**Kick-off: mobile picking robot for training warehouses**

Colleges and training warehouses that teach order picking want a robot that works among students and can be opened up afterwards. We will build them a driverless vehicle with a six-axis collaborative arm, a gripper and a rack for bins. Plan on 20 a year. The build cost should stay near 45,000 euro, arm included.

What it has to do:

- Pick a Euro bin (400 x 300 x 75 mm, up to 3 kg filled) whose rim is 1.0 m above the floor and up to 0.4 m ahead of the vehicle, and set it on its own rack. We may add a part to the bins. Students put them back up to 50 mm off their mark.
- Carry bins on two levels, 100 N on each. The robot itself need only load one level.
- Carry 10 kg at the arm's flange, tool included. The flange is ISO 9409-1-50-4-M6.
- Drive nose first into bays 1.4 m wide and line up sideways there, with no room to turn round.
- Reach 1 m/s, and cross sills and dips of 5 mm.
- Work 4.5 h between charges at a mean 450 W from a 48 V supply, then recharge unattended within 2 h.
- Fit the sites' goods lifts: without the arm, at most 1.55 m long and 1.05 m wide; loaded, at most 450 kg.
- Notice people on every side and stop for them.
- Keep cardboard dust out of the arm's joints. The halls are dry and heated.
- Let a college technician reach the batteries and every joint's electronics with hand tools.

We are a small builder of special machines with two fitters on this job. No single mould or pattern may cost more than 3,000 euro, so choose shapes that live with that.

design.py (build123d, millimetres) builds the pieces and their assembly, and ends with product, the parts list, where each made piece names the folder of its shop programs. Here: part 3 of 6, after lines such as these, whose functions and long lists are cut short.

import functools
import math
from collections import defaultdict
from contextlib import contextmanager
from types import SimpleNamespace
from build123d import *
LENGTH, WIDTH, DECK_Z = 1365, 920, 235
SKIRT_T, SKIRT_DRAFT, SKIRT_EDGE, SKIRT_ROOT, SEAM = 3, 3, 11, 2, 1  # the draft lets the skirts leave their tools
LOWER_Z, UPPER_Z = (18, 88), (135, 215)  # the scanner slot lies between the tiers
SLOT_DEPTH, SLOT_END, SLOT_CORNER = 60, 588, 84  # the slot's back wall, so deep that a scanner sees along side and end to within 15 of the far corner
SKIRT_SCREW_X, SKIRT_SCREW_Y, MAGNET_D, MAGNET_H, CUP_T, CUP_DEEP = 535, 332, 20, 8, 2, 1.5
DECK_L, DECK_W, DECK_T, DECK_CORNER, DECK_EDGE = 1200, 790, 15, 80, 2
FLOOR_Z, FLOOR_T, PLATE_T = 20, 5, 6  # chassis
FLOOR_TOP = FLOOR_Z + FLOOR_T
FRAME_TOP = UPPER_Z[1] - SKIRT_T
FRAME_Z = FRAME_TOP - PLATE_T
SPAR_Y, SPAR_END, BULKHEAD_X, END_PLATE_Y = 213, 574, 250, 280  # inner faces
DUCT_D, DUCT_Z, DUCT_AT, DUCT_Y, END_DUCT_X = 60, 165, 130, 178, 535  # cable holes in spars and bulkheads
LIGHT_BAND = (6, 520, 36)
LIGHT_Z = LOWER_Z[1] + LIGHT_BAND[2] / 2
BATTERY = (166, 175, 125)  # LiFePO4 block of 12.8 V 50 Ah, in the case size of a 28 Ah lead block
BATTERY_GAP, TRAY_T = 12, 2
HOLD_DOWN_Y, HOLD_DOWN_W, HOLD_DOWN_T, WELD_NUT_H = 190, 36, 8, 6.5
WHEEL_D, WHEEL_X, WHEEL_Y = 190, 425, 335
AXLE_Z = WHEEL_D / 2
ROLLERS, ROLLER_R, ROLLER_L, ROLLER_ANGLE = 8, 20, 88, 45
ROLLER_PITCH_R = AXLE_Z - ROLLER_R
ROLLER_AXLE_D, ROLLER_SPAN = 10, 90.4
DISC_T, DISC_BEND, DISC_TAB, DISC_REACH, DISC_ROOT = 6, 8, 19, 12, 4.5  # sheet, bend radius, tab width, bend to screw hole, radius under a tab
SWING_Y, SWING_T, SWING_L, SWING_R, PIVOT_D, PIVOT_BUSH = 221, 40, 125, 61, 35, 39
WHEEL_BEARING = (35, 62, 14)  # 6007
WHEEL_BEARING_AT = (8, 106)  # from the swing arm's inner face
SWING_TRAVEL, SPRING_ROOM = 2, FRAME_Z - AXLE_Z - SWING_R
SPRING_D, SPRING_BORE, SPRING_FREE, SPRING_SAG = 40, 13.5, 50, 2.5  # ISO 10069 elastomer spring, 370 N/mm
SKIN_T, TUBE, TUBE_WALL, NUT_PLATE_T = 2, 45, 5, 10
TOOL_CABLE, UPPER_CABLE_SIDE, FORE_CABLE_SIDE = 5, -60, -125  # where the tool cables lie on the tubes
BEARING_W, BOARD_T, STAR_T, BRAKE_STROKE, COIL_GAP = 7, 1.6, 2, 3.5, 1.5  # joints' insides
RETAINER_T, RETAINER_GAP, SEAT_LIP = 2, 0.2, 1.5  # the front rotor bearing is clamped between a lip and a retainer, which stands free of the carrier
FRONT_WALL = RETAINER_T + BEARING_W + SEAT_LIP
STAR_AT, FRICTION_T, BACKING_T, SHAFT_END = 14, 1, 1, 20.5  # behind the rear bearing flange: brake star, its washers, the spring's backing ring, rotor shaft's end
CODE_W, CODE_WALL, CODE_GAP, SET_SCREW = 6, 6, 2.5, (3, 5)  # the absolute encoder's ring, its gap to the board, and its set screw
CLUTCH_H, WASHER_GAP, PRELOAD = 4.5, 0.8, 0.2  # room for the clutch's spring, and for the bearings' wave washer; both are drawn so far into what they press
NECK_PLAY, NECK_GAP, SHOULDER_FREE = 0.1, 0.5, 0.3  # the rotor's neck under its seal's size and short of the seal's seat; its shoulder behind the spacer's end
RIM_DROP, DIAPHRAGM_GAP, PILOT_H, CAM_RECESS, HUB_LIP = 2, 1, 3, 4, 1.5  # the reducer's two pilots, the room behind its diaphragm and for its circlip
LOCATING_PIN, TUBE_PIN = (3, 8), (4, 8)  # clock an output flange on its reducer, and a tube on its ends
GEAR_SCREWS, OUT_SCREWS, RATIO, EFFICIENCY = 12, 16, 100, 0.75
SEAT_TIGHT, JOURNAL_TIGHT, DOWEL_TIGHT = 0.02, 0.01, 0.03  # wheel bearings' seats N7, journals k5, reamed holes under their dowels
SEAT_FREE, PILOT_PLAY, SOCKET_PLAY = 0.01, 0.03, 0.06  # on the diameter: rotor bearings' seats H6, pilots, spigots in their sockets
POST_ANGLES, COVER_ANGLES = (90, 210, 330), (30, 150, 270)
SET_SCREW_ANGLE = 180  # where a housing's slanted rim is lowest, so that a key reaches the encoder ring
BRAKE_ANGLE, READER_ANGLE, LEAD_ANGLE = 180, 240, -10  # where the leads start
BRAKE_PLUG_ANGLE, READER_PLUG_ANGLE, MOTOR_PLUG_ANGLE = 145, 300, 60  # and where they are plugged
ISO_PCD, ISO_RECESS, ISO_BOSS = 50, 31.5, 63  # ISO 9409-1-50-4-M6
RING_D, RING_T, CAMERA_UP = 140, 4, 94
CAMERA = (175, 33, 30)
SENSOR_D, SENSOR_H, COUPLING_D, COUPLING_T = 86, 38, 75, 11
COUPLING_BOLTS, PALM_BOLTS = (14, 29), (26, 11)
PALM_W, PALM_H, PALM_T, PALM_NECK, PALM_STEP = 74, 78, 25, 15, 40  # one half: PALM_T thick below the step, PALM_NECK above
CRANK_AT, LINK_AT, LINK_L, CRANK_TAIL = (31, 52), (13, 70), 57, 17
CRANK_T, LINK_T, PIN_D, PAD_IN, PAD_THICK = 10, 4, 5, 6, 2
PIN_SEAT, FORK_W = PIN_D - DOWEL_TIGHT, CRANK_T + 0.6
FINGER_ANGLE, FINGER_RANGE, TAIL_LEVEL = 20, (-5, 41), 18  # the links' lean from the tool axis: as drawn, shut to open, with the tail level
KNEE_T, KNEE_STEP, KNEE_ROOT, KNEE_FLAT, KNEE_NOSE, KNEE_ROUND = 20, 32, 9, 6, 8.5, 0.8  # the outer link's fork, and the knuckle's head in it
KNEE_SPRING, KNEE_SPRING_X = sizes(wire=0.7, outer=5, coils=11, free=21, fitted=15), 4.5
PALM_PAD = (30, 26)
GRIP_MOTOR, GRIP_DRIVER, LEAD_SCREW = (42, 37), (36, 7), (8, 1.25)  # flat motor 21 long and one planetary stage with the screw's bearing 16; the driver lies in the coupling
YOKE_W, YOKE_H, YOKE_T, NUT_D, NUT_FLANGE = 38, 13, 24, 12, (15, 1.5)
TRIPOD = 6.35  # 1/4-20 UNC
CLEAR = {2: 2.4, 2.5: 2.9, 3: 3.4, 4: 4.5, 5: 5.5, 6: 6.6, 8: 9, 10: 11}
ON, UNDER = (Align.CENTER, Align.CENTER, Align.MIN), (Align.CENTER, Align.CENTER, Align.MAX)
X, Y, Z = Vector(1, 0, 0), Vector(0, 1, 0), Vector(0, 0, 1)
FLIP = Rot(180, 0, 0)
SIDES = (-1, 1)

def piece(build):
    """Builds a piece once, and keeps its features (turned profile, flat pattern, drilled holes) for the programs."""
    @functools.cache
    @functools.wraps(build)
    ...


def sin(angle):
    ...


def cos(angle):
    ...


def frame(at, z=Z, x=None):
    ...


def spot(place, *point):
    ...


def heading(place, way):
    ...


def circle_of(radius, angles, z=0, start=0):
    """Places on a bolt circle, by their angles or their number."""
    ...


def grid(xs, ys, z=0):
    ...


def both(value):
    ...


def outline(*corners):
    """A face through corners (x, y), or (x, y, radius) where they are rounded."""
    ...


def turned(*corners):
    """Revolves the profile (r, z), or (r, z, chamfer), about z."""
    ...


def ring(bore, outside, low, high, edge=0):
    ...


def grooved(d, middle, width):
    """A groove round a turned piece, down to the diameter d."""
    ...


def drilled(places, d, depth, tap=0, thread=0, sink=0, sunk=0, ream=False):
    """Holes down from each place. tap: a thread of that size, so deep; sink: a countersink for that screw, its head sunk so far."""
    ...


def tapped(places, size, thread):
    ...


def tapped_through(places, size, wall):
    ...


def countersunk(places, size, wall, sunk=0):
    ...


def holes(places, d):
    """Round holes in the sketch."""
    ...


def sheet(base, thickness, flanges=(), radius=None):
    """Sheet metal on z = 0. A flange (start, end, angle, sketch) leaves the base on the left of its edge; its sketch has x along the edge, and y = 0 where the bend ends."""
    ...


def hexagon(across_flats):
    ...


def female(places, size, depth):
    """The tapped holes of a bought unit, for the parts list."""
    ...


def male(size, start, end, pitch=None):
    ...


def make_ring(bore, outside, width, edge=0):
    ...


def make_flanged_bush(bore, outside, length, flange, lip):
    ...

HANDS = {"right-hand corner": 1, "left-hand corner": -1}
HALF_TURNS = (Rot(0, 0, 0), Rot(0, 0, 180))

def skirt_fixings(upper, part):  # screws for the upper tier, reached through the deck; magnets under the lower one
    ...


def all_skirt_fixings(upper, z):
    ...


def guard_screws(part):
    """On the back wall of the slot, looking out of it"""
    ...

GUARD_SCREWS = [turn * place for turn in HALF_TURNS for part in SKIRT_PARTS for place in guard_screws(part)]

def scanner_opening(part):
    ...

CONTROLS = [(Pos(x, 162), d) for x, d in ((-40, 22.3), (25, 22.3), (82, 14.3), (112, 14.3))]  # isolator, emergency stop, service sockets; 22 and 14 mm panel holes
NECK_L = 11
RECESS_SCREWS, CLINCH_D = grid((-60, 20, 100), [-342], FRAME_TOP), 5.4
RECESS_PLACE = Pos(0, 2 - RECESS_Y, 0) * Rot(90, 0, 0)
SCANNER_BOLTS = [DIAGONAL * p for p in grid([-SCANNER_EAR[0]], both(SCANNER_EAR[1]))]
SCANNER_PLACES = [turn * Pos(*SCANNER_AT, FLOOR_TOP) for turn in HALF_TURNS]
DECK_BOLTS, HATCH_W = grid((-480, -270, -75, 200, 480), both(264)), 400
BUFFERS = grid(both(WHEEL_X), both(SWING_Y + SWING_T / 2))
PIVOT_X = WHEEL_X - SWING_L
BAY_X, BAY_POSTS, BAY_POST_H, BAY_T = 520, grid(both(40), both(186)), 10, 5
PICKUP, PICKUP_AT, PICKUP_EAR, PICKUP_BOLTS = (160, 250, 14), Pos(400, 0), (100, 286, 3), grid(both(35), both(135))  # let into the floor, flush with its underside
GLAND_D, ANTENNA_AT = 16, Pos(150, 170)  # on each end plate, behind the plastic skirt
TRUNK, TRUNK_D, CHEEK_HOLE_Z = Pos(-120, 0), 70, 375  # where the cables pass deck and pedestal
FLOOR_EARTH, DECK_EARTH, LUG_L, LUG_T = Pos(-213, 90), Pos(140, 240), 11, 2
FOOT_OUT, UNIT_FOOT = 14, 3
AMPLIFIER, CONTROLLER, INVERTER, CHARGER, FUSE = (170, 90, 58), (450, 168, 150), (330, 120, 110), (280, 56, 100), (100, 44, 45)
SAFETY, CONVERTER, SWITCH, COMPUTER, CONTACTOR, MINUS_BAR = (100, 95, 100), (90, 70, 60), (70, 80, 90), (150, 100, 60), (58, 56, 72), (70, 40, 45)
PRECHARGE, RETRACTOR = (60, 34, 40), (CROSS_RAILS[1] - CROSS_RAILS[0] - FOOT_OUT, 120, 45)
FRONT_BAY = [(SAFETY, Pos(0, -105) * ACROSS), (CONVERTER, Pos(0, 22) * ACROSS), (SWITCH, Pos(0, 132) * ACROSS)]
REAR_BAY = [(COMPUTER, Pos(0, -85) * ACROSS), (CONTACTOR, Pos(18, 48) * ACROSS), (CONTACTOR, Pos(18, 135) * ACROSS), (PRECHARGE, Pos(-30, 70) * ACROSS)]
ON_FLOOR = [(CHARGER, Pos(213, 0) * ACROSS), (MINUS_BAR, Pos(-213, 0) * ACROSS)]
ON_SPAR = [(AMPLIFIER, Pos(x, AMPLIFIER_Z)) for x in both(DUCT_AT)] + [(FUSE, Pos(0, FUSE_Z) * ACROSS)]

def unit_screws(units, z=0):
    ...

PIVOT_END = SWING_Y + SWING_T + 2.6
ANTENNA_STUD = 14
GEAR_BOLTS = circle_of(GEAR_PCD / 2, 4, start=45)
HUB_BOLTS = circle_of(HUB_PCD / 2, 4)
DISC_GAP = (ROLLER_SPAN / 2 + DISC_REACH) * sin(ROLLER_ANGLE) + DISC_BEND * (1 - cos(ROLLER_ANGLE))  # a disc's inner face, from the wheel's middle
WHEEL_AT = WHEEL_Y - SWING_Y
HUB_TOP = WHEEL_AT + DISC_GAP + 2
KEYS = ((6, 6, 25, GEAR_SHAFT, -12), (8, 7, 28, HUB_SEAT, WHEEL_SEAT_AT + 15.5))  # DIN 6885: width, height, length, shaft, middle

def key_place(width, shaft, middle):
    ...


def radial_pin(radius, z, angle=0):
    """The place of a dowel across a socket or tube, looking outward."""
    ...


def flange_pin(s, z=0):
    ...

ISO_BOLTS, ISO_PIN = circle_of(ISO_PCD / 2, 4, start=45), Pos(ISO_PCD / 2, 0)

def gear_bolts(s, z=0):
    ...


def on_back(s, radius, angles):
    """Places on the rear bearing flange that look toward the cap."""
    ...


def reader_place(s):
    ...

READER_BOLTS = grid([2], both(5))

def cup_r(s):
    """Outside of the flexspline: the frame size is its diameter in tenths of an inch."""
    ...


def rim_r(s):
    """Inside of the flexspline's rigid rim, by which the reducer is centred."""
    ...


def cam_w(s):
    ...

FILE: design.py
@piece
def make_bearing_flange(s):
    seat, face = (s.rotor.bearing[1] + SEAT_FREE) / 2, s.carrier_end + 2
    with BuildPart() as flange:
        turned((seat - 2, s.back, 0.3), (s.motor / 2 + 6, s.back, 0.4), (s.motor / 2 + 6, s.carrier_end), (s.motor / 2 - 0.02, s.carrier_end), (s.motor / 2 - 0.02, face, 0.4),
               (seat, face, 0.3), (seat, face - BEARING_W - WASHER_GAP), (seat - 2, face - BEARING_W - WASHER_GAP))
        drilled(on_back(s, s.motor / 2 + 3, COVER_ANGLES), CLEAR[2.5], BEARING_W)
        tapped_through(on_back(s, s.rotor.post_r, POST_ANGLES), 3, BEARING_W + 2)
        tapped_through(on_back(s, s.rotor.brake_r, [BRAKE_ANGLE]), 3, BEARING_W + 2)
        tapped([reader_place(s) * p for p in READER_BOLTS], 2, 5)
        drilled(on_back(s, lead_radius(s), [LEAD_ANGLE]), s.drive.lead_hole, BEARING_W + 2)
    return flange.part


def make_lead_bush(drive):
    return make_flanged_bush(drive.lead_hole - 1.6, drive.lead_hole + 0.2, BEARING_W + 2.8, drive.lead_hole + 1.5, 0.8)


def make_harness_bush(k):
    """In the mouth of the hollow shaft, where the harness twists."""
    bore = k.tube[0] - 2 * k.tube[1]
    return make_flanged_bush(bore - 1.4, bore + 0.1, 6, bore + 4, 0.8)


def lead_radius(s):
    return (s.gap_d + s.motor) / 4 - 0.5


def clutch_seat(s):
    """The shoulder on which the clutch's spring bears by its backing ring."""
    return s.back - STAR_AT + FRICTION_T + CLUTCH_H + BACKING_T


def nose_root(s):
    return s.gear_l - 2 - cam_w(s) - SHOULDER_FREE


def rotor_neck(s):
    """Diameter, root and tip of the hardened and ground neck, on which the seal runs that keeps the reducer's grease from brake and encoders."""
    return s.rotor.seal[0] - NECK_PLAY, s.gear_l - 2, s.gear_l + s.rotor.seal[2] - NECK_GAP


def clip_seats(s):
    """The circlips of the wave generator and of the brake, each looking away from what it holds."""
    return Pos(0, 0, s.gear_l - 2 - CAM_RECESS), Pos(0, 0, s.back - STAR_AT - STAR_T - FRICTION_T) * FLIP


def flatted(d, flats):
    with BuildSketch(mode=Mode.PRIVATE) as shape:
        Circle(d / 2)
        Rectangle(2 * d, flats, mode=Mode.INTERSECT)
    return shape.face()


@piece
def make_rotor_shaft(s):
    """Each nose has two flats and a circlip's groove: in front for the wave generator, behind for the brake's friction washers."""
    k = s.rotor
    journal, bore, nose, end = (k.bearing[0] + JOURNAL_TIGHT) / 2, k.bore / 2, (k.nose - PILOT_PLAY) / 2, s.back - SHAFT_END
    (neck, top, tip), front = rotor_neck(s), SEAT_LIP - FRONT_WALL
    collar, seat, foot = s.rotor_bore / 2 + 1.5, s.rotor_bore / 2 - 0.02, s.stack_top - s.stack
    with BuildPart() as shaft:
        turned((bore, tip, 0.2), (neck / 2, tip, 0.4), (neck / 2, top), (nose, top, 0.2), (nose, nose_root(s)), (journal, nose_root(s), 0.3), (journal, front),
               (journal + 1.8, front), (journal + 1.8, s.stack_top + 2), (collar, s.stack_top + 2), (collar, s.stack_top), (seat, s.stack_top), (seat, foot, 0.4),
               (journal + 1.8, foot), (journal + 1.8, s.carrier_end + 2), (journal, s.carrier_end + 2), (journal, clutch_seat(s), 0.3), (nose, clutch_seat(s)),
               (nose, end, 0.3), (bore, end, 0.3))
        for place in clip_seats(s):
            grooved(k.clip.groove, spot(place, 0, 0, k.clip.t - k.clip.slot / 2).Z, k.clip.slot)
        for low, high in ((nose_root(s), top), (end, clutch_seat(s))):
            with Locations(*grid([0], both(k.flats / 2 + 1), low)):
                Box(k.nose, 2, high - low, align=ON, mode=Mode.SUBTRACT)
    return shaft.part


@piece
def make_circlip(k):  # DIN 471, as it sits in its groove
    c, inner = k.clip, k.clip.groove / 2
    with BuildPart() as clip:
        with BuildSketch():
            with Locations((0.2 * c.back, 0)):
                Circle(inner + 0.8 * c.back)
            Rectangle(inner + c.lug, c.gap + 8, align=(Align.MAX, Align.CENTER))
            Circle(inner + c.lug, mode=Mode.INTERSECT)
            Circle(inner, mode=Mode.SUBTRACT)
            Rectangle(2 * inner, c.gap, align=(Align.MAX, Align.CENTER), mode=Mode.SUBTRACT)
            holes(grid([2.5 - inner - c.lug], both(c.gap / 2 + 2)), 2)
        extrude(amount=c.t)
    return clip.part


@piece
def make_friction_washer(k):
    with BuildPart() as washer:
        Cylinder(k.clutch_d / 2, FRICTION_T, align=ON)
        extrude(flatted(k.nose + 0.1, k.flats + 0.1), FRICTION_T, dir=Z, mode=Mode.SUBTRACT)
    return washer.part


@piece
def make_wave_spring(outside, bore, t, turns, room):
    """Wavy turns that stand crest on crest."""
    r, pitch = outside / 2, (room + PRELOAD) / turns
    with BuildPart() as spring:
        for turn in range(turns):
            wave = [(r * (n / 2 + flat), pitch * turn + (pitch - t) * ((n + turn) % 2)) for n in range(-2, 3) for flat in both(0.08)]
            extrude(Plane.XZ * outline(*wave, *[(x, z + t) for x, z in wave[::-1]]), r + 1, dir=Y, both=True)
        Cylinder(r, 4 * room, mode=Mode.INTERSECT)
        Cylinder(bore / 2, 4 * room, mode=Mode.SUBTRACT)
    return spring.part


def make_clutch_spring(s):
    return make_wave_spring(s.rotor.clutch_d, s.rotor.nose + 1, *s.spring[:2], CLUTCH_H)


def make_backing_ring(k):
    return make_ring(k.nose + 0.1, k.backing, BACKING_T)


def make_wave_washer(k):
    return make_wave_spring(k.bearing[1] - 0.6, k.bearing[1] - 6, 0.3, 1, WASHER_GAP)


@piece
def make_stator(s):
    with BuildPart() as stack:
        ring(s.gap_d, s.motor, s.stack_top - s.stack, s.stack_top)
    return stack.part


@piece
def make_windings(s):
    inner, outer = s.gap_d / 2 + 1.3, s.motor / 2 - s.rim - 0.4
    with BuildPart() as coils:
        for low in (s.stack_top, s.stack_top - s.stack - s.overhang):
            high = low + s.overhang
            revolve(Plane.XZ * outline((inner, low, 1), (outer, low, 1), (outer, high, 1), (inner, high, 1)), Axis.Z)
        ring(2 * inner + 2, 2 * outer - 2, s.stack_top - s.stack - 1, s.stack_top + 1)
    return coils.part


@piece
def make_stator_stack(s):
    with BuildPart() as stack:
        add(make_stator(s))
        add(make_windings(s), mode=Mode.SUBTRACT)
        with Locations(*circle_of(lead_radius(s), 18, s.stack_top, 10)):  # 18 teeth
            Box((s.motor - s.gap_d) / 2 - 2, s.motor / 16, s.stack, align=UNDER)
    return stack.part


@piece
def make_stator_windings(s):
    with BuildPart() as coils:
        add(make_windings(s))
        add(make_stator_stack(s), mode=Mode.SUBTRACT)
    return coils.part


@piece
def make_magnet_rotor(s):
    with BuildPart() as rotor:
        ring(s.rotor_bore, s.gap_d - 1.2, s.stack_top - s.stack, s.stack_top)
    return rotor.part


@piece
def make_flexspline(s):
    """Only its rim bears on the carrier; the diaphragm is free to warp."""
    r, rim, low, wall = cup_r(s), rim_r(s), DIAPHRAGM_GAP, 0.8
    with BuildPart() as hat:
        turned((r - wall, low), (rim, low), (rim, -RIM_DROP, 0.3), (s.gear_d / 2, -RIM_DROP), (s.gear_d / 2, 3), (rim, 3), (rim, low + wall), (r, low + wall), (r, s.gear_l - 2), (r - wall, s.gear_l - 2))
        drilled(gear_bolts(s, 3), CLEAR[s.screw], 3 + RIM_DROP)
    return hat.part


@piece
def make_output_bearing(s):
    """Outer ring of the crossed roller bearing."""
    r, mid = rim_r(s), 3 + s.gear_h / 2
    with BuildPart() as race:
        turned((r, 3), (s.gear_d / 2, 3), (s.gear_d / 2, 3 + s.gear_h, 0.5), (r, 3 + s.gear_h), (r, mid + 3), (r + 3, mid), (r, mid - 3))
        drilled(gear_bolts(s, 3 + s.gear_h), CLEAR[s.screw], s.gear_h)
    return race.part


@piece
def make_circular_spline(s):
    """With the inner ring and the rollers of the crossed roller bearing."""
    r, mid, teeth = s.gear_out, 3 + s.gear_h / 2, s.gear_l - 2 - cam_w(s)
    with BuildPart() as spline:
        turned((cup_r(s) + 2, 3), (r, 3), (r, mid - 3), (r + 3, mid), (r, mid + 3), (r, s.gear_l, 0.5), (cup_r(s) + 0.2, s.gear_l), (cup_r(s) + 0.2, teeth), (cup_r(s) + 2, teeth))
        drilled(circle_of(s.out_pcd / 2, OUT_SCREWS, s.gear_l), s.screw, 2.4 * s.screw)
        drilled([flange_pin(s, s.gear_l)], LOCATING_PIN[0] - DOWEL_TIGHT, LOCATING_PIN[1] / 2)
    return spline.part


@piece
def make_wave_generator(s):
    """The cam with its flexible bearing. It slides on the shaft's flats, with play enough to find its centre in the gear."""
    top, r = s.gear_l - 2, cup_r(s) - 1
    low, balls, recess = top - cam_w(s), 0.78 * r, s.rotor.nose / 2 + s.rotor.clip.lug + 2
    with BuildPart() as cam:
        turned((0, low), (r, low), (r, top), (r - 1, top), (r - 1, top - 1.5), (balls, top - 1.5), (balls, top), (recess, top), (recess, top - CAM_RECESS), (0, top - CAM_RECESS))
        extrude(Pos(0, 0, low) * flatted(s.rotor.nose + PILOT_PLAY, s.rotor.flats + PILOT_PLAY), cam_w(s), dir=Z, mode=Mode.SUBTRACT)
    return cam.part


def make_joint_seal(s):
    return make_ring(2 * s.hub - 0.4, s.gear_d + 0.6, s.web - 3)  # tight on the hub and in the housing


def make_rotor_seal(k):
    return make_ring(k.seal[0] - 0.4, k.seal[1] + 0.2, k.seal[2])  # tight on the rotor's neck and in the output flange


def make_output_shaft(s):
    d, wall = s.rotor.tube
    return make_ring(d - 2 * wall, d, s.out + s.spigot_h - HUB_LIP - s.seat - s.code_z)


def set_screw_place(k, out):
    return radial_pin(k.tube[0] / 2 + out, CODE_W / 2, SET_SCREW_ANGLE)


@piece
def make_code_ring(k):
    """The absolute encoder's magnet on its hub. With the set screw slack, the output flange and its shaft come out as one, and the joint is open."""
    with BuildPart() as hub:
        ring(k.tube[0] + PILOT_PLAY, k.tube[0] + 2 * CODE_WALL, 0, CODE_W, 0.3)
        drilled([set_screw_place(k, CODE_WALL)], SET_SCREW[0], CODE_WALL + 0.5)
    return hub.part


@piece
def make_brake_star(k):
    with BuildPart() as star:
        with BuildSketch(mode=Mode.PRIVATE) as flat:
            Circle(k.brake_r - 3)
            with PolarLocations(k.brake_r - 2, 6, start_angle=30):
                RectangleRounded(9, 5, 1)
            Circle(k.nose / 2 - 0.25, mode=Mode.SUBTRACT)
        sheet(flat.sketch, STAR_T)
        Cylinder((k.nose + PILOT_PLAY) / 2, STAR_T, align=ON, mode=Mode.SUBTRACT)  # bored to slip round on the shaft
    return star.part


@piece
def make_brake_solenoid():
    with BuildPart() as coil:
        turned((0, -5), (1.5, -5), (1.5, 0), (6, 0), (6, 12, 0.5), (2.1, 12), (2.1, 2), (0, 2))
    return coil.part


@piece
def make_encoder_reader():
    with BuildPart() as reader:
        with Locations((0.5, 0, 0)):
            Box(9, 15, 2, align=ON)
        with Locations((-2.2, 0, 0)):
            Box(3.6, 12, 7, align=ON)
        drilled([p * Pos(0, 0, 2) for p in READER_BOLTS], CLEAR[2], 2)
    return reader.part


def sensor_r(k):
    return k.board_hole / 2 + 4.5


@piece
def make_angle_sensor():
    with BuildPart() as chip:
        Box(3, 3, 1, align=ON)
    return chip.part


@piece
def make_drive_board(k, pegs=None):
    """pegs: radius, half distance and diameter of the holes for a large motor plug."""
    with BuildPart() as board:
        with BuildSketch():
            Circle(k.board_r)
            Circle(k.board_hole / 2, mode=Mode.SUBTRACT)
            holes(circle_of(k.post_r, [-a for a in POST_ANGLES]), 3.2)
            if pegs:
                holes([Rot(0, 0, -MOTOR_PLUG_ANGLE) * p for p in grid(pegs[:1], both(pegs[1]))], pegs[2])
        extrude(amount=BOARD_T)
    return board.part


# ================================================================ camera mount, sensor and gripper
CAMERA_NECK, CAMERA_BEND, CAMERA_BOLT, CAMERA_SCREW_L = 26, 5, 12, 11.1
CAMERA_SHELF = CAMERA_UP - RING_T - CAMERA_BEND
CLAMP_AT, CLAMP_REACH, CLAMP_T, TIE_L = Rot(0, 0, -60) * Pos(RING_D / 2 - 7, 0), 14, 8, 18  # the tool cables' strain relief, behind the ring
CABLE_PITCH, GRIP_LEAD, TIE_WALL, STOP_WALL = TOOL_CABLE + 0.2, 4, 2, 6


@piece
def make_camera_mount():
    with BuildPart() as mount:
        with BuildSketch(mode=Mode.PRIVATE) as flat:
            Circle(RING_D / 2)
            Rectangle(CAMERA_SHELF, CAMERA_NECK, align=(Align.MIN, Align.CENTER))
            with Locations(*[Rot(0, 0, a) for a in range(30, 360, 60)]):
                SlotArc(Edge.make_circle(53, start_angle=-14, end_angle=14), 14, mode=Mode.SUBTRACT)
            Circle(ISO_RECESS / 2 + 0.15, mode=Mode.SUBTRACT)
            holes(ISO_BOLTS, CLEAR[6])
            holes([ISO_PIN], 6.3)
        with BuildSketch(mode=Mode.PRIVATE) as shelf:
            add(outline((0, 0), (CAMERA_NECK, 0), (CAMERA_NECK, 3), (CAMERA_NECK + 10, 8), (CAMERA_NECK + 10, 26, 4), (-10, 26, 4), (-10, 8), (0, 3)))
            holes([Pos(CAMERA_NECK / 2, CAMERA_BOLT + 2)], CLEAR[6])
        sheet(flat.sketch, RING_T, [((CAMERA_SHELF, CAMERA_NECK / 2), (CAMERA_SHELF, -CAMERA_NECK / 2), 90, shelf.sketch)], CAMERA_BEND)
        tapped_through([CLAMP_AT * Pos(0, 0, RING_T)], 4, RING_T)
    return mount.part


def cable_pair(grow):
    with BuildSketch(mode=Mode.PRIVATE) as shape:
        SlotCenterToCenter(CABLE_PITCH, TOOL_CABLE + 2 * grow, rotation=90)
    return shape.face()


@piece
def make_cable_clamp():
    with BuildPart() as clamp:
        with BuildSketch():
            bar((0, 0), (CLAMP_REACH, 0), 10)
            add(Pos(CLAMP_REACH, 0) * cable_pair(2.5))
            add(Pos(CLAMP_REACH, 0) * cable_pair(0), mode=Mode.SUBTRACT)
            Circle(CLEAR[4] / 2, mode=Mode.SUBTRACT)
        extrude(amount=-CLAMP_T)
    return clamp.part


@piece
def make_cable_sleeve(wall):
    """A tie or a stop round the two tool cables."""
    with BuildPart() as sleeve:
        extrude(cable_pair(wall) - cable_pair(0), TIE_L, dir=Z)
    return sleeve.part


@piece
def make_camera():
    """Stands on z = 0 and looks along x."""
    wide, deep, high = CAMERA
    with BuildPart() as case:
        with BuildSketch(Plane.YZ.offset(-deep / 2)):
            with Locations((0, high / 2)):
                RectangleRounded(wide, high, 11)
        extrude(amount=deep)
        with BuildSketch(Plane.YZ.offset(deep / 2)):
            with Locations((0, high / 2)):
                RectangleRounded(wide - 3, high - 3, 9.5)
        extrude(amount=-2, mode=Mode.SUBTRACT)
        drilled([FLIP], TRIPOD, 9)
    return case.part


@piece
def make_camera_screw():
    with BuildPart() as screw:
        turned((0, -CAMERA_SCREW_L), (TRIPOD / 2, -CAMERA_SCREW_L, 0.7), (TRIPOD / 2, 0), (5.5, 0), (5.5, 3.4, 2), (0, 3.4))
        extrude(Pos(0, 0, 3.4) * hexagon(4), 2.2, dir=-Z, mode=Mode.SUBTRACT)
    return screw.part


@piece
def make_camera_face():
    wide, deep, high = CAMERA
    with BuildPart() as face:
        with BuildSketch(Plane.YZ.offset(deep / 2 - 2)):
            with Locations((0, high / 2)):
                RectangleRounded(wide - 3, high - 3, 9.5)
        extrude(amount=2)
        with Locations(*[frame((deep / 2, y, high / 2), X) for y in both(60)]):  # the lenses
            Cone(5, 8, 1.2, align=UNDER, mode=Mode.SUBTRACT)
    return face.part


COUPLING_PLACES = grid(both(COUPLING_BOLTS[0]), both(COUPLING_BOLTS[1]))
PALM_PLACES = grid(both(PALM_BOLTS[0]), both(PALM_BOLTS[1]))
SENSOR_LAMP = Rot(0, 0, -80) * Pos(SENSOR_D / 2 - 3, 0, 22) * Rot(0, 90, 0)
PLUG_BOX, PLUG_BOX_AT, GRIP_LEAD_Z = (28, 26, 24), (SENSOR_D / 2 + 4, 0, SENSOR_H - 12), 6.5
SENSOR_PLUG, SENSOR_PLUG_AT = (15, 14), frame(Vector(PLUG_BOX_AT) + Vector(2, -PLUG_BOX[1] / 2), -Y)  # M12
GRIP_LEAD_AT, GRIP_LEAD_HOLE = radial_pin(COUPLING_D / 2, GRIP_LEAD_Z, 180), 5.5


@piece
def make_force_sensor():
    r = SENSOR_D / 2
    with BuildPart() as sensor:
        turned((0, -RING_T - 4), (ISO_RECESS / 2 - 0.03, -RING_T - 4, 0.5), (ISO_RECESS / 2 - 0.03, 0), (r, 0, 1), (r, SENSOR_H - 8, 3), (COUPLING_D / 2, SENSOR_H - 8),
               (COUPLING_D / 2, SENSOR_H, 0.5), (10, SENSOR_H), (10, SENSOR_H - 4), (0, SENSOR_H - 4))
        with Locations(PLUG_BOX_AT):
            Box(*PLUG_BOX)
        chamfer(sensor.edges().filter_by(Axis.Z).group_by(Axis.X)[-1], 4)
        top = Pos(0, 0, SENSOR_H)
        drilled([top * p for p in ISO_BOLTS], 11, SENSOR_H - 8)
        drilled([top * p for p in ISO_BOLTS], CLEAR[6], SENSOR_H)
        drilled([top * p for p in COUPLING_PLACES], 4, 9)
        drilled([ISO_PIN * FLIP], 6.1, 4.3)
        drilled([SENSOR_LAMP * Pos(0, 0, 4)], 5, 4)
    return sensor.part


@piece
def make_gripper_coupling():
    room, floor = GRIP_DRIVER[0] / 2 + 0.3, COUPLING_T - GRIP_DRIVER[1] - 0.5
    with BuildPart() as coupling:
        turned((5, -3, 0.5), (9.97, -3, 0.5), (9.97, 0), (COUPLING_D / 2, 0, 0.5), (COUPLING_D / 2, COUPLING_T, 1),
               (room, COUPLING_T, 0.5), (room, floor), (5, floor, 0.5))
        drilled([Pos(0, 0, COUPLING_T) * p for p in COUPLING_PLACES], CLEAR[4], COUPLING_T)
        countersunk([p * FLIP for p in PALM_PLACES], 4, COUPLING_T, sunk=0.3)
        drilled([GRIP_LEAD_AT], GRIP_LEAD_HOLE, COUPLING_D / 2 - room + 0.3)
    return coupling.part


# The gripper's pieces are drawn in the plane of the fingers: x across, y along the tool axis.
PALM_SCREWS = [(x, y) for x in both(31) for y in (16, 32)]
LEAD_SCREW_END = 68
YOKE_Y = CRANK_AT[1] + CRANK_TAIL * sin(FINGER_ANGLE - TAIL_LEVEL)


MOTOR_POCKET, RELIEF_D = (GRIP_MOTOR[0] + 0.1, GRIP_MOTOR[1] + 0.05), 6  # the coupling shuts it
MOTOR_RELIEFS = [(x, MOTOR_POCKET[1] - RELIEF_D / 2) for x in both(MOTOR_POCKET[0] / 2)]  # cut sideways, so that the wall to the yoke's room stays whole


def palm_outline():
    w = PALM_W / 2
    return outline((-w, 0), (w, 0), (w, CRANK_AT[1] + 5, 6), (20, PALM_H, 5), (-20, PALM_H, 5), (-w, CRANK_AT[1] + 5, 6))


def palm_pockets():  # outline and depth of the rooms for motor, yoke, cranks and lead screw
    def room(wide, low, high):
        return outline(*[(x, y, RELIEF_D / 2 + 0.5) for x, y in ((-wide / 2, low), (wide / 2, low), (wide / 2, high), (-wide / 2, high))])
    pivot = CRANK_AT[1]
    return [(room(MOTOR_POCKET[0], -6, MOTOR_POCKET[1]), MOTOR_POCKET[0] / 2), (room(YOKE_W + 8, pivot - 13.7, pivot + 13.7), YOKE_T / 2 + 0.1),
            (room(PALM_W + 10, pivot - 11, pivot + 14), FORK_W / 2), (room(NUT_FLANGE[0] + 1.5, GRIP_MOTOR[1] - 6, pivot + 19), NUT_FLANGE[0] / 2 + 0.5)]


@piece
def make_palm(threaded):
    with BuildPart() as half:
        extrude(palm_outline(), PALM_NECK, dir=Z)
        Box(PALM_W, PALM_STEP, PALM_T, align=(Align.CENTER, Align.MIN, Align.MIN))
        for pocket, depth in palm_pockets():
            extrude(pocket, depth, dir=Z, mode=Mode.SUBTRACT)
        with BuildSketch():
            bar(*MOTOR_RELIEFS, RELIEF_D)
        extrude(amount=MOTOR_POCKET[0] / 2, mode=Mode.SUBTRACT)
        drilled(grid(both(CRANK_AT[0]), [CRANK_AT[1]], PALM_NECK), PIN_SEAT, PALM_NECK, ream=True)
        drilled(grid(both(LINK_AT[0]), [LINK_AT[1]], PALM_NECK), PIN_D + 0.1, PALM_NECK)
        if threaded:
            tapped([Pos(x, y) * FLIP for x, y in PALM_SCREWS], 4, 10)
        else:
            drilled([Pos(x, y, PALM_T) for x, y in PALM_SCREWS], CLEAR[4], PALM_T)
            drilled([Pos(x, y, PALM_T) for x, y in PALM_SCREWS], 8, 5)
        tapped([frame((x, 0, PALM_BOLTS[1]), -Y) for x in both(PALM_BOLTS[0])], 4, 9)
    return half.part


@piece
def make_grip_motor():
    motor, long = GRIP_MOTOR
    with BuildPart() as case:
        with BuildSketch():
            RectangleRounded(motor, motor, 3)
        extrude(amount=long)
        Cylinder(GRIP_DRIVER[0] / 2, GRIP_DRIVER[1], align=UNDER)
        drilled([Pos(0, 0, long)], LEAD_SCREW[0] + 0.1, 12)
    return case.part


@piece
def make_lead_screw():
    with BuildPart() as screw:
        turned((0, GRIP_MOTOR[1] - 11.8), (LEAD_SCREW[0] / 2, GRIP_MOTOR[1] - 11.8), (LEAD_SCREW[0] / 2, LEAD_SCREW_END, 0.6), (0, LEAD_SCREW_END))
    return screw.part


def yoke_cuts():
    """At each end, the slot for a crank's pin and the fork for its tail."""
    def notch(side, root, wide, radius):
        return outline(*[(side * x, y, radius) for x, y in ((root, -wide / 2), (YOKE_W / 2 + 6, -wide / 2), (YOKE_W / 2 + 6, wide / 2), (root, wide / 2))])
    return [(notch(side, 11, PIN_D + 0.1, 2.4), Plane.XZ * notch(side, 7.8, FORK_W, 2.1)) for side in SIDES]


@piece
def make_yoke():  # hardened, with a fork for each crank's pin
    with BuildPart() as yoke:
        Box(YOKE_W, YOKE_H, YOKE_T)
        for slot, fork in yoke_cuts():
            extrude(slot, YOKE_T, both=True, mode=Mode.SUBTRACT)
            extrude(fork, YOKE_H, both=True, mode=Mode.SUBTRACT)
        Cylinder(NUT_D / 2, YOKE_H, rotation=(90, 0, 0), mode=Mode.SUBTRACT)
    return yoke.part


@piece
def make_lead_nut():  # pressed into the yoke; its flange takes the grip
    r, (flange, high) = NUT_D / 2 + 0.02, NUT_FLANGE
    with BuildPart() as nut:
        turned((0, -YOKE_H), (r, -YOKE_H, 0.5), (r, 0), (flange / 2, 0), (flange / 2, high, 0.3), (0, high))
        tapped_through([Pos(0, 0, high)], LEAD_SCREW[0], YOKE_H + high)
    return nut.part


def bar(start, end, width):
    """A rounded bar in the sketch."""
    SlotCenterPoint(tuple((a + b) / 2 for a, b in zip(start, end)), end, width)


CRANK_PIN, CRANK_KNEE = (-CRANK_TAIL * cos(TAIL_LEVEL), -CRANK_TAIL * sin(TAIL_LEVEL)), (26, 18)  # with the link along y
KNEE = Pos(*CRANK_KNEE) * Rot(0, 0, math.degrees(math.atan2(CRANK_KNEE[0], LINK_L - CRANK_KNEE[1])))  # y along the outer link
OUTER_L = math.dist(CRANK_KNEE, (0, LINK_L))
NOSE_CENTRE = (KNEE_NOSE - KNEE_ROUND, KNEE_FLAT - KNEE_ROUND)
KNEE_RANGE = round(math.degrees(math.asin((KNEE_ROOT - KNEE_ROUND) / math.hypot(*NOSE_CENTRE)) - math.atan2(*NOSE_CENTRE[::-1])), 1)  # until the nose meets the fork's root


def crank_outline():
    """The knuckle. Its head has a lug, the stop for a parallel grip, and a flat for the spring."""
    def placed(place, *corners):
        return [(*tuple(spot(place, x, y, 0))[:2], radius) for x, y, radius in corners]
    tail = placed(Rot(0, 0, TAIL_LEVEL), (-3, 5, 8), (-CRANK_TAIL - 5, 5, 4.9), (-CRANK_TAIL - 5, -5, 4.9), (0, -6.3, 12))
    head = placed(KNEE, (KNEE_NOSE, -6, 6), (KNEE_NOSE, KNEE_FLAT, KNEE_ROUND), (0, KNEE_FLAT, 3.2), (-4, KNEE_ROOT, 1), (-9, KNEE_ROOT, 1), (-12, 6, 3.2))
    return outline(*tail, *head)


@piece
def make_finger_crank():
    with BuildPart() as crank:
        extrude(crank_outline(), CRANK_T, dir=Z)
        drilled([Pos(0, 0, CRANK_T), Pos(*CRANK_KNEE, CRANK_T)], PIN_D + 0.1, CRANK_T)
        drilled([Pos(*CRANK_PIN, CRANK_T)], PIN_SEAT, CRANK_T, ream=True)
    return crank.part


def outer_link_outline():
    return outline((-8.5, -7.5, 7), (8.5, -7.5, 7), (8.5, 24, 20), (5.5, OUTER_L + 5.5, 5), (-5.5, OUTER_L + 5.5, 5), (-8.5, 24, 20))


@piece
def make_outer_link():
    """From the knuckle to the finger's heel. It gives way against its spring when a part presses on the inner link, and the finger curls round the part."""
    with BuildPart() as link:
        extrude(outer_link_outline(), KNEE_T / 2, dir=Z, both=True)
        with Locations(*[Pos(0, KNEE_STEP, z) for z in both(CRANK_T / 2 + 5)]):
            Box(30, 30, 10, align=(Align.CENTER, Align.MIN, Align.CENTER), mode=Mode.SUBTRACT)
        with Locations((0, KNEE_ROOT)):
            Box(30, 30, FORK_W, align=(Align.CENTER, Align.MAX, Align.CENTER), mode=Mode.SUBTRACT)
        drilled([Pos(0, 0, KNEE_T / 2)], PIN_SEAT, KNEE_T, ream=True)
        drilled([Pos(0, OUTER_L, CRANK_T / 2)], PIN_D + 0.1, CRANK_T)
        drilled([frame((KNEE_SPRING_X, KNEE_ROOT, 0), -Y)], KNEE_SPRING.outer + 0.4, KNEE_SPRING.fitted + KNEE_FLAT - KNEE_ROOT)
    return link.part


def make_knee_spring():
    return make_ring(KNEE_SPRING.outer - 2 * KNEE_SPRING.wire, KNEE_SPRING.outer, KNEE_SPRING.fitted)


@piece
def make_palm_pad():
    with BuildPart() as pad:
        with BuildSketch(mode=Mode.PRIVATE) as flat:
            RectangleRounded(*PALM_PAD, 3)
        sheet(flat.sketch, PAD_THICK)
    return pad.part


@piece
def make_finger_link():
    with BuildPart() as link:
        with BuildSketch(mode=Mode.PRIVATE) as flat:
            bar((0, 0), (0, LINK_L), 12)
        sheet(flat.sketch, LINK_T)
        drilled([Pos(0, y, LINK_T) for y in (0, LINK_L)], PIN_SEAT, LINK_T, ream=True)
    return link.part


FINGER_HEEL, FINGER_L, FORK_ROOT = (CRANK_AT[0] - LINK_AT[0], CRANK_AT[1] - LINK_AT[1]), 72, 8  # so long that the pads hold a full bin level by its ledge


def finger_outline():
    x, y = FINGER_HEEL
    return outline((-PAD_IN, -3, 5), (x, y - 8.5, 5.9), (x + 8.5, y, 5.9), (9, 9, 8), (3 - PAD_IN, FINGER_L, 1), (-PAD_IN, FINGER_L))


@piece
def make_finger():
    x, y = FINGER_HEEL
    with BuildPart() as finger:
        extrude(finger_outline(), PALM_NECK, dir=Z, both=True)
        with Locations((FORK_ROOT, 0)):  # fork for the outer link
            Box(30, 70, FORK_W, align=(Align.MIN, Align.CENTER, Align.CENTER), mode=Mode.SUBTRACT)
        drilled([Pos(0, 0, PALM_NECK)], PIN_D + 0.1, 2 * PALM_NECK)
        drilled([Pos(x, y, PALM_NECK)], PIN_SEAT, 2 * PALM_NECK, ream=True)
    return finger.part


@piece
def make_finger_pad():
    with BuildPart() as pad:
        with BuildSketch(mode=Mode.PRIVATE) as flat:
            RectangleRounded(FINGER_L - 6, 2 * PALM_NECK - 2, 3)
        sheet(flat.sketch, PAD_THICK)
    return pad.part


# ================================================================ parts list and assembly
PIECES, PLACES, BODIES, JOINS, JOINTS, COUPLES, LOOPS, DRIVES, CABLES, BENDS = {}, defaultdict(list), defaultdict(list), [], [], [], [], [], [], []
ORDER, TYRES, SPRINGS, STOPS, FOLLOWERS = [], [], [], [], []
_benches = [ORDER]
BASE = "platform"
S235, S355, ALU, SHEET_ALU, EXTRUDED, CAST = "mild steel S235", "structural steel S355", "aluminium 6061-T6", "aluminium 5052-H32", "aluminium 6063-T6", "aluminium A356"
WHITE, RED, GREY, BLACK, BRIGHT, ANODISED = "#f2f2f0 paint", "#b5211a paint", "#686c6d paint", "#17171a paint", "aluminium", "#1b1b1e aluminium"


def made(name, material, finish, **more):
    PIECES[name] = {"folder": name.lower().replace(" ", "_").replace("-", "_"), "material": material, "finish": finish, **more}
    return name


def bought(name, unit, material=None, finish=None, grams=None, **more):
    PIECES[name] = {key: value for key, value in dict(bought=unit, material=material, finish=finish, grams=grams, **more).items() if value}
    return name


def screw(head, d, length):  # every screw is set with medium threadlocker
    return bought(f"{head} screw M{d}x{length}", f"{dict(Cap='ISO4762', Button='ISO7380', Flat='ISO10642', Set='ISO4026')[head]} M{d}x{length}")


def dowel(d, length):
    return bought(f"Dowel {d}x{length}", f"ISO2338 {d}x{length}")


def copy_of(name, place, body):
    PLACES[name].append(place)
    BODIES[body].append(f"{name}-{len(PLACES[name])}")
    return BODIES[body][-1]


def step(copies, way, travel):
    """One step of the assembly; way is where the copies come from, or the word for what is laid in place."""
    how = {"in_place": way} if isinstance(way, str) else {"from": [round(v, 6) for v in way.normalized()], "travel": travel}
    _benches[-1].append({"put": copies, **(how if _benches[-1] else {})})


def fit(name, place, body=BASE, way=Z, travel=60, to=None, by=None):
    """Puts one copy, from way in its own frame, and joins it to others."""
    copy = copy_of(name, place, body)
    step([copy], way if isinstance(way, str) else heading(place, way), travel)
    JOINS.extend([copy, other, by] for other in ([to] if isinstance(to, str) else to or []))
    return copy


def reroute(*moves):
    """The last step takes several straight moves, given from its place outward."""
    _benches[-1][-1] = {"put": _benches[-1][-1]["put"], "path": [[round(v, 3) + 0 for v in move] for move in moves]}


def fit_all(name, places, body=BASE, travel=60):
    """Puts copies that each come along their own z; parallel ones in one step."""
    steps = defaultdict(list)
    for place in places:
        steps[tuple(round(v, 5) + 0 for v in heading(place, Z))].append(copy_of(name, place, body))
    for way, copies in steps.items():
        step(copies, Vector(way), travel)
    return [copy for copies in steps.values() for copy in copies]


def screws(head, d, length, places, body=BASE):
    return fit_all(screw(head, d, length), places, body, length + 2 * d)


def fit_unit(parts, way, travel=60):
    """Puts the parts (name, place, body) of one bought unit together."""
    copies = [copy_of(*part) for part in parts]
    step(copies, heading(parts[0][1], way), travel)
    return copies


@contextmanager
def aside(name, way, travel):
    """What is put within is built on the bench first, and then comes from way as one."""
    _benches.append([])
    yield
    steps = _benches.pop()
    _benches[-1].append({"group": name, "steps": steps})
    first = all("group" in s for s in _benches[-1])
    _benches[-1].append({"put": ["@" + name], **({} if first else {"from": [round(v, 6) for v in way.normalized()], "travel": travel})})


def joint(name, on, moves, place, span=None, kind="hinge", **more):
    JOINTS.append({"name": name, "type": kind, "on": on, "moves": moves, "at": tuple(place.position), "axis": tuple(heading(place, Z)), **({"range": span} if span else {}), **more})


def latest(name):
    return f"{name}-{len(PLACES[name])}"


def fit_dowel(size, place, body, into):
    """A dowel that is pressed in until its end lies at place."""
    return fit(dowel(*size), place * Pos(0, 0, -size[1]), body, travel=size[1] + 4, to=into, by="press")


def ball_bearing(code, size, place, turning, standing, way, shaft):  # all have two rubbing seals (2RS)
    unit = f"BEARING {code}" if code == "6804" else "sealed ball bearing {} {} x {} x {}".format(code, *size)
    rings = [bought(f"Bearing {code} {which} ring", unit, *(() if code == "6804" else ("bearing steel", "bright steel"))) for which in ("inner", "outer")]
    inner, outer = fit_unit([(rings[0], place, turning), (rings[1], place, standing)], way, 90)
    JOINS.append([inner, shaft, "press"])
    return outer

# ---------------------------------------------------------------- chassis, MAG welded
def build_chassis():
    floor = fit(made("Floor plate", S235, BLACK), Pos(0, 0, FLOOR_Z))
    for y in both(HOLD_DOWN_Y):
        nut = bought("Weld nut", "hexagon weld nut DIN 929 M8", "steel", "steel", threads=female([Pos(0, 0, WELD_NUT_H)], 8, WELD_NUT_H))
        fit(nut, Pos(0, y, FLOOR_TOP), travel=10, to=floor, by="weld")
    for place in BUFFERS:
        fit(made("Rebound stop", S235, BLACK), place * Pos(0, 0, FLOOR_TOP), travel=10, to=floor, by="weld")
    upright = Rot(90, 0, 0)
    spars = [fit(made("Spar", S235, BLACK), Pos(0, y, 0) * upright, way=Y, to=floor, by="weld") for y in (-SPAR_Y, SPAR_Y + PLATE_T)]
    walls = [fit(made(name, S235, BLACK), turn * frame((x, 0, 0), X, Y), way=Y, travel=200, to=[floor, *spars], by="weld")
             for name, x in (("Bulkhead", BULKHEAD_X), ("End plate", SPAR_END)) for turn in HALF_TURNS]
    for turn, wall in zip(HALF_TURNS, walls[2:]):
        for y in (-SPAR_Y, SPAR_Y + PLATE_T):
            fit(made("Jack rib", S235, BLACK), turn * Pos(SPAR_END + PLATE_T, y, FLOOR_TOP) * upright, way=X + Y, travel=20, to=[floor, wall], by="weld")
    for x in both(PIVOT_X):
        fit(made("Pivot axle", S355, "bright steel"), Pos(x, 0, AXLE_Z) * upright, travel=2 * PIVOT_END, to=spars, by="weld")
    top = fit(made("Top frame", S235, BLACK), Pos(0, 0, FRAME_Z), to=spars + walls, by="weld")
    for place in DECK_BOLTS:
        fit(made("Deck pad", S235, BLACK), place * Pos(0, 0, FRAME_TOP), to=top, by="weld")
    for place in GUARD_SCREWS:
        fit(made("Skirt lug", S235, BLACK), place * Pos(0, 0, -SKIRT_T - PLATE_T), travel=120, to=floor, by="weld")


# ---------------------------------------------------------------- wheel drives
def build_wheel(name, place, hand):
    """place: the wheel's middle, z outward."""
    body = name + " wheel"
    hub = fit(made("Wheel hub", ALU, BRIGHT), place * Pos(0, 0, -WHEEL_AT), body)
    for turn in (Rot(0, 0, 0), FLIP):
        disc = place * turn * Pos(0, 0, DISC_GAP)
        fit(made("Right-hand wheel disc" if hand > 0 else "Left-hand wheel disc", S235, "zinc steel"), disc, body, travel=30)
        screws("Button", 6, 20, [disc * p * Pos(0, 0, DISC_T) for p in HUB_BOLTS], body)
    treads = []
    for k, centre in enumerate(circle_of(ROLLER_PITCH_R, ROLLERS), 1):
        at, roller = place * centre * Rot(-hand * ROLLER_ANGLE, 0, 0), f"{name} roller {k}"
        with aside(roller, heading(at, X), 50):
            core = fit(made("Roller core", ALU, BRIGHT), at, roller)
            treads.append(fit(made("Roller tread", "TPU", "#8a2a1c plastic"), at, roller, travel=ROLLER_L, to=core, by="overmould"))
            for turn in (Rot(0, 0, 0), FLIP):
                bush = bought("Roller bush", "flanged composite bush 10 x 12 x 12", "steel-backed PTFE bronze", "bronze", 4)
                fit(bush, at * turn * Pos(0, 0, ROLLER_L / 2), roller, travel=15, to=core, by="press")
            fit(made("Roller axle", "hardened shaft steel", "bright steel"), at, body, travel=ROLLER_SPAN)
        screws("Button", 6, 16, [at * turn * Pos(0, 0, ROLLER_SPAN / 2 + DISC_T) for turn in (Rot(0, 0, 0), FLIP)], body)
        joint(roller, body, roller, at)
    TYRES.append([body, *treads])
    return hub


def close_shaft(place, body):
    fit(made("End washer", S235, "zinc steel"), place, body)
    screws("Flat", 10, 25, [place * Pos(0, 0, 8)], body)


def corner_name(sx, sy):
    return f"{'front' if sx < 0 else 'rear'} {'left' if sy < 0 else 'right'}"


def build_drive(sx, sy):
    name = corner_name(sx, sy)
    swing, wheel = name + " swing arm", name + " wheel"
    at = frame((sx * WHEEL_X, sy * SWING_Y, AXLE_Z), Y * sy, X * -sx)
    pivot, out = at * Pos(SWING_L, 0, 0), Y * sy
    joint(name + " swing", BASE, swing, frame(pivot.position, Y * -sx), [0, SWING_TRAVEL])  # from the loaded height up; jacked up, it hangs 3 mm lower on its rebound stop
    joint(wheel, swing, wheel, frame(spot(at, 0, 0, WHEEL_AT), Y))
    with aside(name + " drive", out, 330):
        arm = fit(made("Swing arm", ALU, BRIGHT), at, swing)
        for end in (FLIP, Pos(0, 0, SWING_T)):
            bush = bought("Pivot bush", "flanged composite bush 35 x 39 x 16", "steel-backed PTFE bronze", "bronze", 36)
            fit(bush, pivot * end, swing, travel=20, to=arm, by="press")
        housing = fit(made("Bearing housing", ALU, BRIGHT), at, swing)  # warmed to 80 C, it takes the bearings by hand
        with aside(name + " shaft", -out, 170):
            shaft = fit(made("Wheel shaft", "alloy steel 42CrMo4", "bright steel"), at, wheel)
            for z, way in zip(WHEEL_BEARING_AT, (-Z, Z)):
                JOINS.append([ball_bearing("6007", WHEEL_BEARING, at * Pos(0, 0, z), wheel, swing, way, shaft), housing, "press"])
        for width, height, length, d, middle in KEYS:
            key = bought(f"Key {width}x{length}", f"parallel key DIN 6885 A {width} x {height} x {length}", "steel C45", "bright steel")
            fit(key, at * key_place(width, d, middle), wheel, travel=10, to=shaft, by="press")
        unit = "planetary servo gear motor 48 V 750 W, 25 to 1, with brake, safety encoder and keyed hollow output"
        upright = at * Rot(0, 0, 0 if sx * sy > 0 else 180)
        motor = fit_unit([(bought("Wheel gear motor", unit, "aluminium and steel", BLACK, 4700), upright, swing),
                          (bought("Wheel gear output", unit, "alloy steel", "bright steel", 260), at, wheel)], -Z)
        screws("Cap", 8, 60, [at * p * Pos(0, 0, -10) * FLIP for p in GEAR_BOLTS], swing)
        with aside(wheel, out, 100):
            build_wheel(name, at * Pos(0, 0, WHEEL_AT), sx * sy)
        close_shaft(at * Pos(0, 0, HUB_TOP), wheel)
    close_shaft(pivot * Pos(0, 0, PIVOT_END - SWING_Y), BASE)
    top = Pos(sx * WHEEL_X, sy * (SWING_Y + SWING_T / 2), FRAME_Z)
    with aside(name + " spring", X * sx, 110):
        stop = fit(made("Bump stop", S235, "zinc steel"), top)
        spring = bought("Rubber spring", f"elastomer spring ISO 10069 {SPRING_D} x {SPRING_BORE} x {SPRING_FREE}, polyurethane rubber 80 Shore A", "polyurethane rubber", "black rubber", 66)
        BENDS.append([fit(spring, top * Pos(0, 0, -SPRING_ROOM), way=-Z), arm])
    STOPS.append({"joint": name + " swing", "at": SWING_TRAVEL, "between": [arm, stop]})
    screws("Button", 8, 16, [top * Pos(0, 0, PLATE_T)])
    DRIVES.append({"joint": wheel, "by": motor, "rated": 50, "peak": 120, "speed": 720, "brake": True})


# ---------------------------------------------------------------- supply, controls and covers of the platform
UNITS = {AMPLIFIER: ("Servo amplifier", "servo amplifier 48 V 20 A, 50 A peak, with field bus, safe torque off and brake output", 900),
         CONTROLLER: ("Arm controller", "compact robot control box 230 V, with 48 V 1200 W supply, 54 V brake chopper for 2000 W peak, terminated CAN port and safety board", 6500),
         INVERTER: ("Inverter", "sine inverter 48 V to 230 V, 1500 W, with 10 A residual current breaker and low-battery cut-off", 4500),
         CHARGER: ("Charge controller", "charge controller 48 V 25 A for pickup or plug, led by the battery's BMS over CAN, with status contacts and enable input", 2200),
         FUSE: ("Fuse box", "covered fuse box 58 V 200 A, five ways, with bolt-down fuses of 10 to 150 A", 220), MINUS_BAR: ("Minus bar", "covered bus bar 250 A, eight studs", 220),
         SAFETY: ("Safety controller", "modular safety controller 24 V 8 W, two channels, with Ethernet port", 450),
         CONVERTER: ("Converter", "DC converter 48 V to 24 V, 240 W", 480), SWITCH: ("Network switch", "Ethernet switch, eight ports, with wireless client, 24 V 8 W", 420),
         COMPUTER: ("Navigation computer", "fanless box computer 24 V 35 W, with field bus master", 1200),
         CONTACTOR: ("Contactor", "DC contactor 200 A 48 V, coil 24 V, guided contacts", 450), PRECHARGE: ("Precharge module", "precharge relay with resistor 22 ohm 50 W, coil 24 V", 120),
         RETRACTOR: ("Cable retractor", "spring cable retractor for two 5 mm cables, pays out 1100 mm at 15 N", 1400)}


def mount_units(units, place, length, way=Z, travel=200):
    for size, at in units:
        name, unit, grams = UNITS[size]
        fit(bought(name, unit, "aluminium case and electronics" if size != RETRACTOR else "aluminium", "#8d9296 paint", grams), place * at, way=way, travel=travel)
        if size == AMPLIFIER:  # it comes in between the skirt's lugs
            reroute(*[heading(place, move) for move in (Z * (size[2] + 4), -X * at.position.X, Z * travel)])
    screws("Button", 5, length, [place * p for p in unit_screws(units, UNIT_FOOT)])


def standoff(d, length, stud):
    threads = male(d, 0, -stud) + female([Pos(0, 0, length)], d, min(2.5 * d, length - 2))
    return bought(f"Standoff M{d}x{length}", f"hexagon standoff M{d} x {length}, male and female", "steel", "zinc steel", threads=threads)


def grommet(hole, panel):
    return bought(f"Grommet {hole}x{panel}", f"rubber grommet for a {hole} mm hole in {panel} mm", "rubber EPDM", "black rubber")


def clinch_nut(place, panel):  # the sheet flows into the nut's undercut
    nut = bought("Clinch nut", "self-clinching nut M4, knurled", "steel", "zinc steel", threads=female([Pos(0, 0, 2.5)], 4, 4))
    fit(nut, place, travel=8, to=panel, by="press")


def earth_point(place, length):
    fit(bought("Earth lug", "ring terminal M5 with toothed washer, on bare metal", "copper", "tin"), place, travel=20)
    screws("Button", 5, length, [place * Pos(0, 0, LUG_T)])


def build_pickup():
    at = PICKUP_AT * Pos(0, 0, FLOOR_Z)
    fit(bought("Charging pickup", "inductive charging pickup, potted and shielded coil, 1500 W", "copper and ferrite in resin", "black plastic", 1750), at, travel=220)
    screws("Button", 5, 8, [at * p * Pos(0, 0, FLOOR_T + PICKUP_EAR[2]) for p in PICKUP_BOLTS])


def build_supply():
    floor = Pos(0, 0, FLOOR_TOP)
    mount_units(ON_FLOOR, floor, 8)
    earth_point(floor * FLOOR_EARTH, 8)
    for turn in HALF_TURNS:
        fit(grommet(GLAND_D, PLATE_T), turn * frame((SPAR_END, 0, LIGHT_Z), X), travel=10)
        ducts = [frame((x, SPAR_Y, DUCT_Z), Y) for x in both(DUCT_AT) + both(END_DUCT_X)] + [frame((BULKHEAD_X, y, DUCT_Z), X) for y in both(DUCT_Y)]
        fit_all(grommet(DUCT_D, PLATE_T), [turn * duct for duct in ducts], travel=10)
        mount_units(ON_SPAR, turn * Pos(0, -SPAR_Y - PLATE_T, 0) * Rot(90, 0, 0), 10)
    for x, units, name in ((-BAY_X, FRONT_BAY, "Front electrical plate"), (BAY_X, REAR_BAY, "Rear electrical plate")):
        plate = floor * Pos(x, 0, BAY_POST_H)
        fit_all(standoff(5, BAY_POST_H, 5), [floor * Pos(x, 0, 0) * p for p in BAY_POSTS], travel=200)
        fit(made(name, S235, "zinc steel"), plate, travel=200)
        screws("Button", 5, 12, [plate * p * Pos(0, 0, BAY_T) for p in BAY_POSTS])
        mount_units(units, plate * Pos(0, 0, BAY_T), 8)
    for turn in HALF_TURNS:
        antenna, unit = turn * frame((SPAR_END + PLATE_T, 0, 0), X, Y) * ANTENNA_AT, "wireless LAN antenna 2.4 and 5 GHz, with M16 stud and lock nut"
        fit(bought("Antenna", unit, "ASA", "black plastic", 60, threads=male(GLAND_D, 0, -ANTENNA_STUD)), antenna, travel=100)
        fit(bought("Antenna nut", unit, "brass", "nickel", threads=female([Pos(0, 0, 5)], GLAND_D, 5)), antenna * Pos(0, 0, -PLATE_T) * FLIP, travel=15)
    fit(made("Battery tray", "galvanised steel DX51D", "zinc steel"), floor, travel=200)


def fit_batteries():
    """Through the deck's hatch, with a side panel off: the front pair is lowered and pushed forward. The hatch also vents the bay to the fan."""
    floor, pitch, way_out = Pos(0, 0, FLOOR_TOP + TRAY_T), BATTERY[0] + BATTERY_GAP, (Z * (DECK_Z + TUBE - 10), -Y * WIDTH)
    unit = "LiFePO4 battery block 12.8 V 50 Ah, 100 A, 200 A for 10 s, for four in series, with BMS (protection, balancer, thermistor, CAN) and pole covers"
    battery = bought("Battery", unit, "lithium iron phosphate cells and ABS", "#3c4146 plastic", 5200)
    for turn in HALF_TURNS:
        for y in both(BATTERY[1] / 2):
            place = floor * turn * Pos(-pitch / 2, y)
            fit(battery, place)
            reroute(*[X * pitch] * (place.position.X < 0), *way_out)
    fit(made("Battery spacer", "rubber EPDM", "black rubber"), floor * frame((-BATTERY_GAP / 2, 0, BATTERY[2] / 2), X, Y), way=Y, travel=260)
    strap = floor * Pos(0, 0, BATTERY[2])
    fit(made("Battery hold-down", S235, BLACK), strap, travel=130)
    screws("Cap", 8, 140, [strap * p for p in grid([0], both(HOLD_DOWN_Y), HOLD_DOWN_T)])
    reroute(*way_out)


def stick_washer(place, skirt):
    washer = bought("Rubber washer", "self-adhesive rubber washer 5.3 x 10 x 1.2", "rubber EPDM", "black rubber")
    fit(washer, place * Pos(0, 0, -0.1), travel=10, to=skirt, by="glue")


def hang_skirt(part, turn, out):
    """A lower skirt. Cups under it find the magnets, and screws lock it, as it guards wheels and wiring; with these out, it comes off by a lift and a pull."""
    name = f"Lower {part} skirt"
    with aside(f"{name.lower()} {len(PLACES[name]) + 1}", Z, 0):
        skirt = fit(made(name, "ABS", WHITE), turn)
        for place in skirt_fixings(False, part):
            cup = fit(bought("Strike cup", "cupped strike plate for a 20 mm pot magnet", "steel", "zinc steel"), turn * place, way=-Z, travel=10, to=skirt, by="glue")
            under = min(range(len(PLACES["Pot magnet"])), key=lambda k: (PLACES["Pot magnet"][k].position - (turn * place).position).length)
            JOINS.append([cup, f"Pot magnet-{under + 1}", "magnet"])
        for place in guard_screws(part):
            stick_washer(turn * place, skirt)
        if part == "end":
            band = bought("Light band", "LED signal strip in diffuser profile 520 mm, amber, 24 V 8 W", "PC", "#d8d4cc plastic", 120)
            fit(band, turn * Pos(SLOT_END + SKIRT_ROOT + LIGHT_BAND[0] / 2, 0, LOWER_Z[1]), to=skirt, by="glue")
        if part == "left-hand corner":
            fit(made("Blanking plate", "ABS", "black plastic"), turn * scanner_opening(part), travel=10, to=skirt, by="glue")
    reroute(Z * (CUP_DEEP + 0.5), heading(turn, out))
    screws("Button", 5, 10, [turn * place * Pos(0, 0, 1) for place in guard_screws(part)])


def slide_skirt(name, part, turn, out):
    """An upper skirt, with a washer stuck over each screw hole."""
    with aside(f"{name.lower()} {len(PLACES[name]) + 1}", heading(turn, out), 190):
        skirt = fit(made(name, "ABS", WHITE), turn)
        for place in skirt_fixings(True, part):
            stick_washer(turn * place, skirt)


ISOLATOR, STOP_BUTTON = ("Isolator", "lockable battery isolator 200 A 48 V, 22 mm", "#c0281e plastic"), ("Emergency stop", "emergency stop button 22 mm, two break contacts", "#c0281e plastic")
SERVICE_SOCKET = ("Service socket", "M12 panel socket, 8 poles", "black plastic")
CHARGING_SOCKET = ("Charging socket", "panel socket for a plug-in charger 58 V 10 A, 22 mm, with two break contacts that the plug opens", "black plastic")
BRAKE_RELEASE = ("Brake release", "push button 22 mm, two make contacts", "#1f4fa8 plastic")


def fit_device(device, place, hole, panel):
    """A switch or socket in a panel of that thickness; place lies on the panel's face."""
    (name, unit, finish), neck = device, male(int(hole), -3, -NECK_L, 1)
    head = [(bought(name + " head", unit, "PA6", finish, threads=neck), place, BASE)]
    fit_unit(head + [(bought("Isolator lock", unit, "brass", "nickel"), place, BASE)] if device == ISOLATOR else head, Z)
    fit(bought(name + " block", unit, "PA6", "black plastic", threads=[{**neck[0], "male": False}]), place * Pos(0, 0, 3 - panel), way=-Z, travel=20)


def build_covers():
    unit = "safety laser scanner 270 degrees, 24 V 5 W"
    for place in SCANNER_PLACES:
        fit_unit([(bought("Scanner body", unit, "aluminium", "#e2b714 paint", 600), place, BASE), (bought("Scanner head", unit, "PC", "black plastic", 200), place, BASE)], Z, 200)
    screws("Button", 5, 10, [s * p * Pos(0, 0, 5) for s in SCANNER_PLACES for p in SCANNER_BOLTS])
    post = LOWER_Z[1] - SKIRT_T - CUP_T - MAGNET_H - FLOOR_TOP
    fit_all(standoff(5, post, 5), all_skirt_fixings(False, FLOOR_TOP))
    magnet = bought("Pot magnet", "pot magnet 20 x 8 with M5 stud, pull 80 N", "steel and neodymium", "nickel", threads=male(5, 0, -8))
    fit_all(magnet, all_skirt_fixings(False, FLOOR_TOP + post))
    with aside("controls", -Y, 120):
        recess = fit(made("Control recess", SHEET_ALU, WHITE), RECESS_PLACE)
        for place in RECESS_SCREWS:
            clinch_nut(place * Pos(0, 0, -PLATE_T - 2) * FLIP, recess)
        fit(made("Control panel", SHEET_ALU, "#2b2d33 paint"), RECESS_PLACE * Pos(0, 0, 2))
        for (at, d), device in zip(CONTROLS, (ISOLATOR, STOP_BUTTON, SERVICE_SOCKET, SERVICE_SOCKET)):
            fit_device(device, RECESS_PLACE * at * Pos(0, 0, 3), d, 3)
    screws("Flat", 4, 12, [p * Pos(0, 0, -0.2) for p in RECESS_SCREWS])
    deck = Pos(0, 0, DECK_Z - DECK_T)
    fit(made("Deck", ALU, RED), deck)
    screws("Flat", 10, 30, [p * Pos(0, 0, DECK_Z - 0.3) for p in DECK_BOLTS])
    fit(grommet(TRUNK_D, DECK_T), deck * TRUNK, travel=20)
    for turn, side in zip(HALF_TURNS, ("Control side skirt", "Upper side skirt")):
        for part, hand in HANDS.items():
            slide_skirt(f"Upper {part} skirt", part, turn, Y * hand)
        slide_skirt("Upper end skirt", "end", turn, X)
        slide_skirt(side, "side", turn, -Y)
        hang_skirt("end", turn, X * 110)  # opens the jack ribs
        hang_skirt("side", turn, -Y * 110)  # opens the amplifiers and fuses
        for part, hand in HANDS.items():  # each opens a wheel
            hang_skirt(part, turn, (X + Y * hand) * 150)
    screws("Button", 5, 10, all_skirt_fixings(True, UPPER_Z[1] + 1))
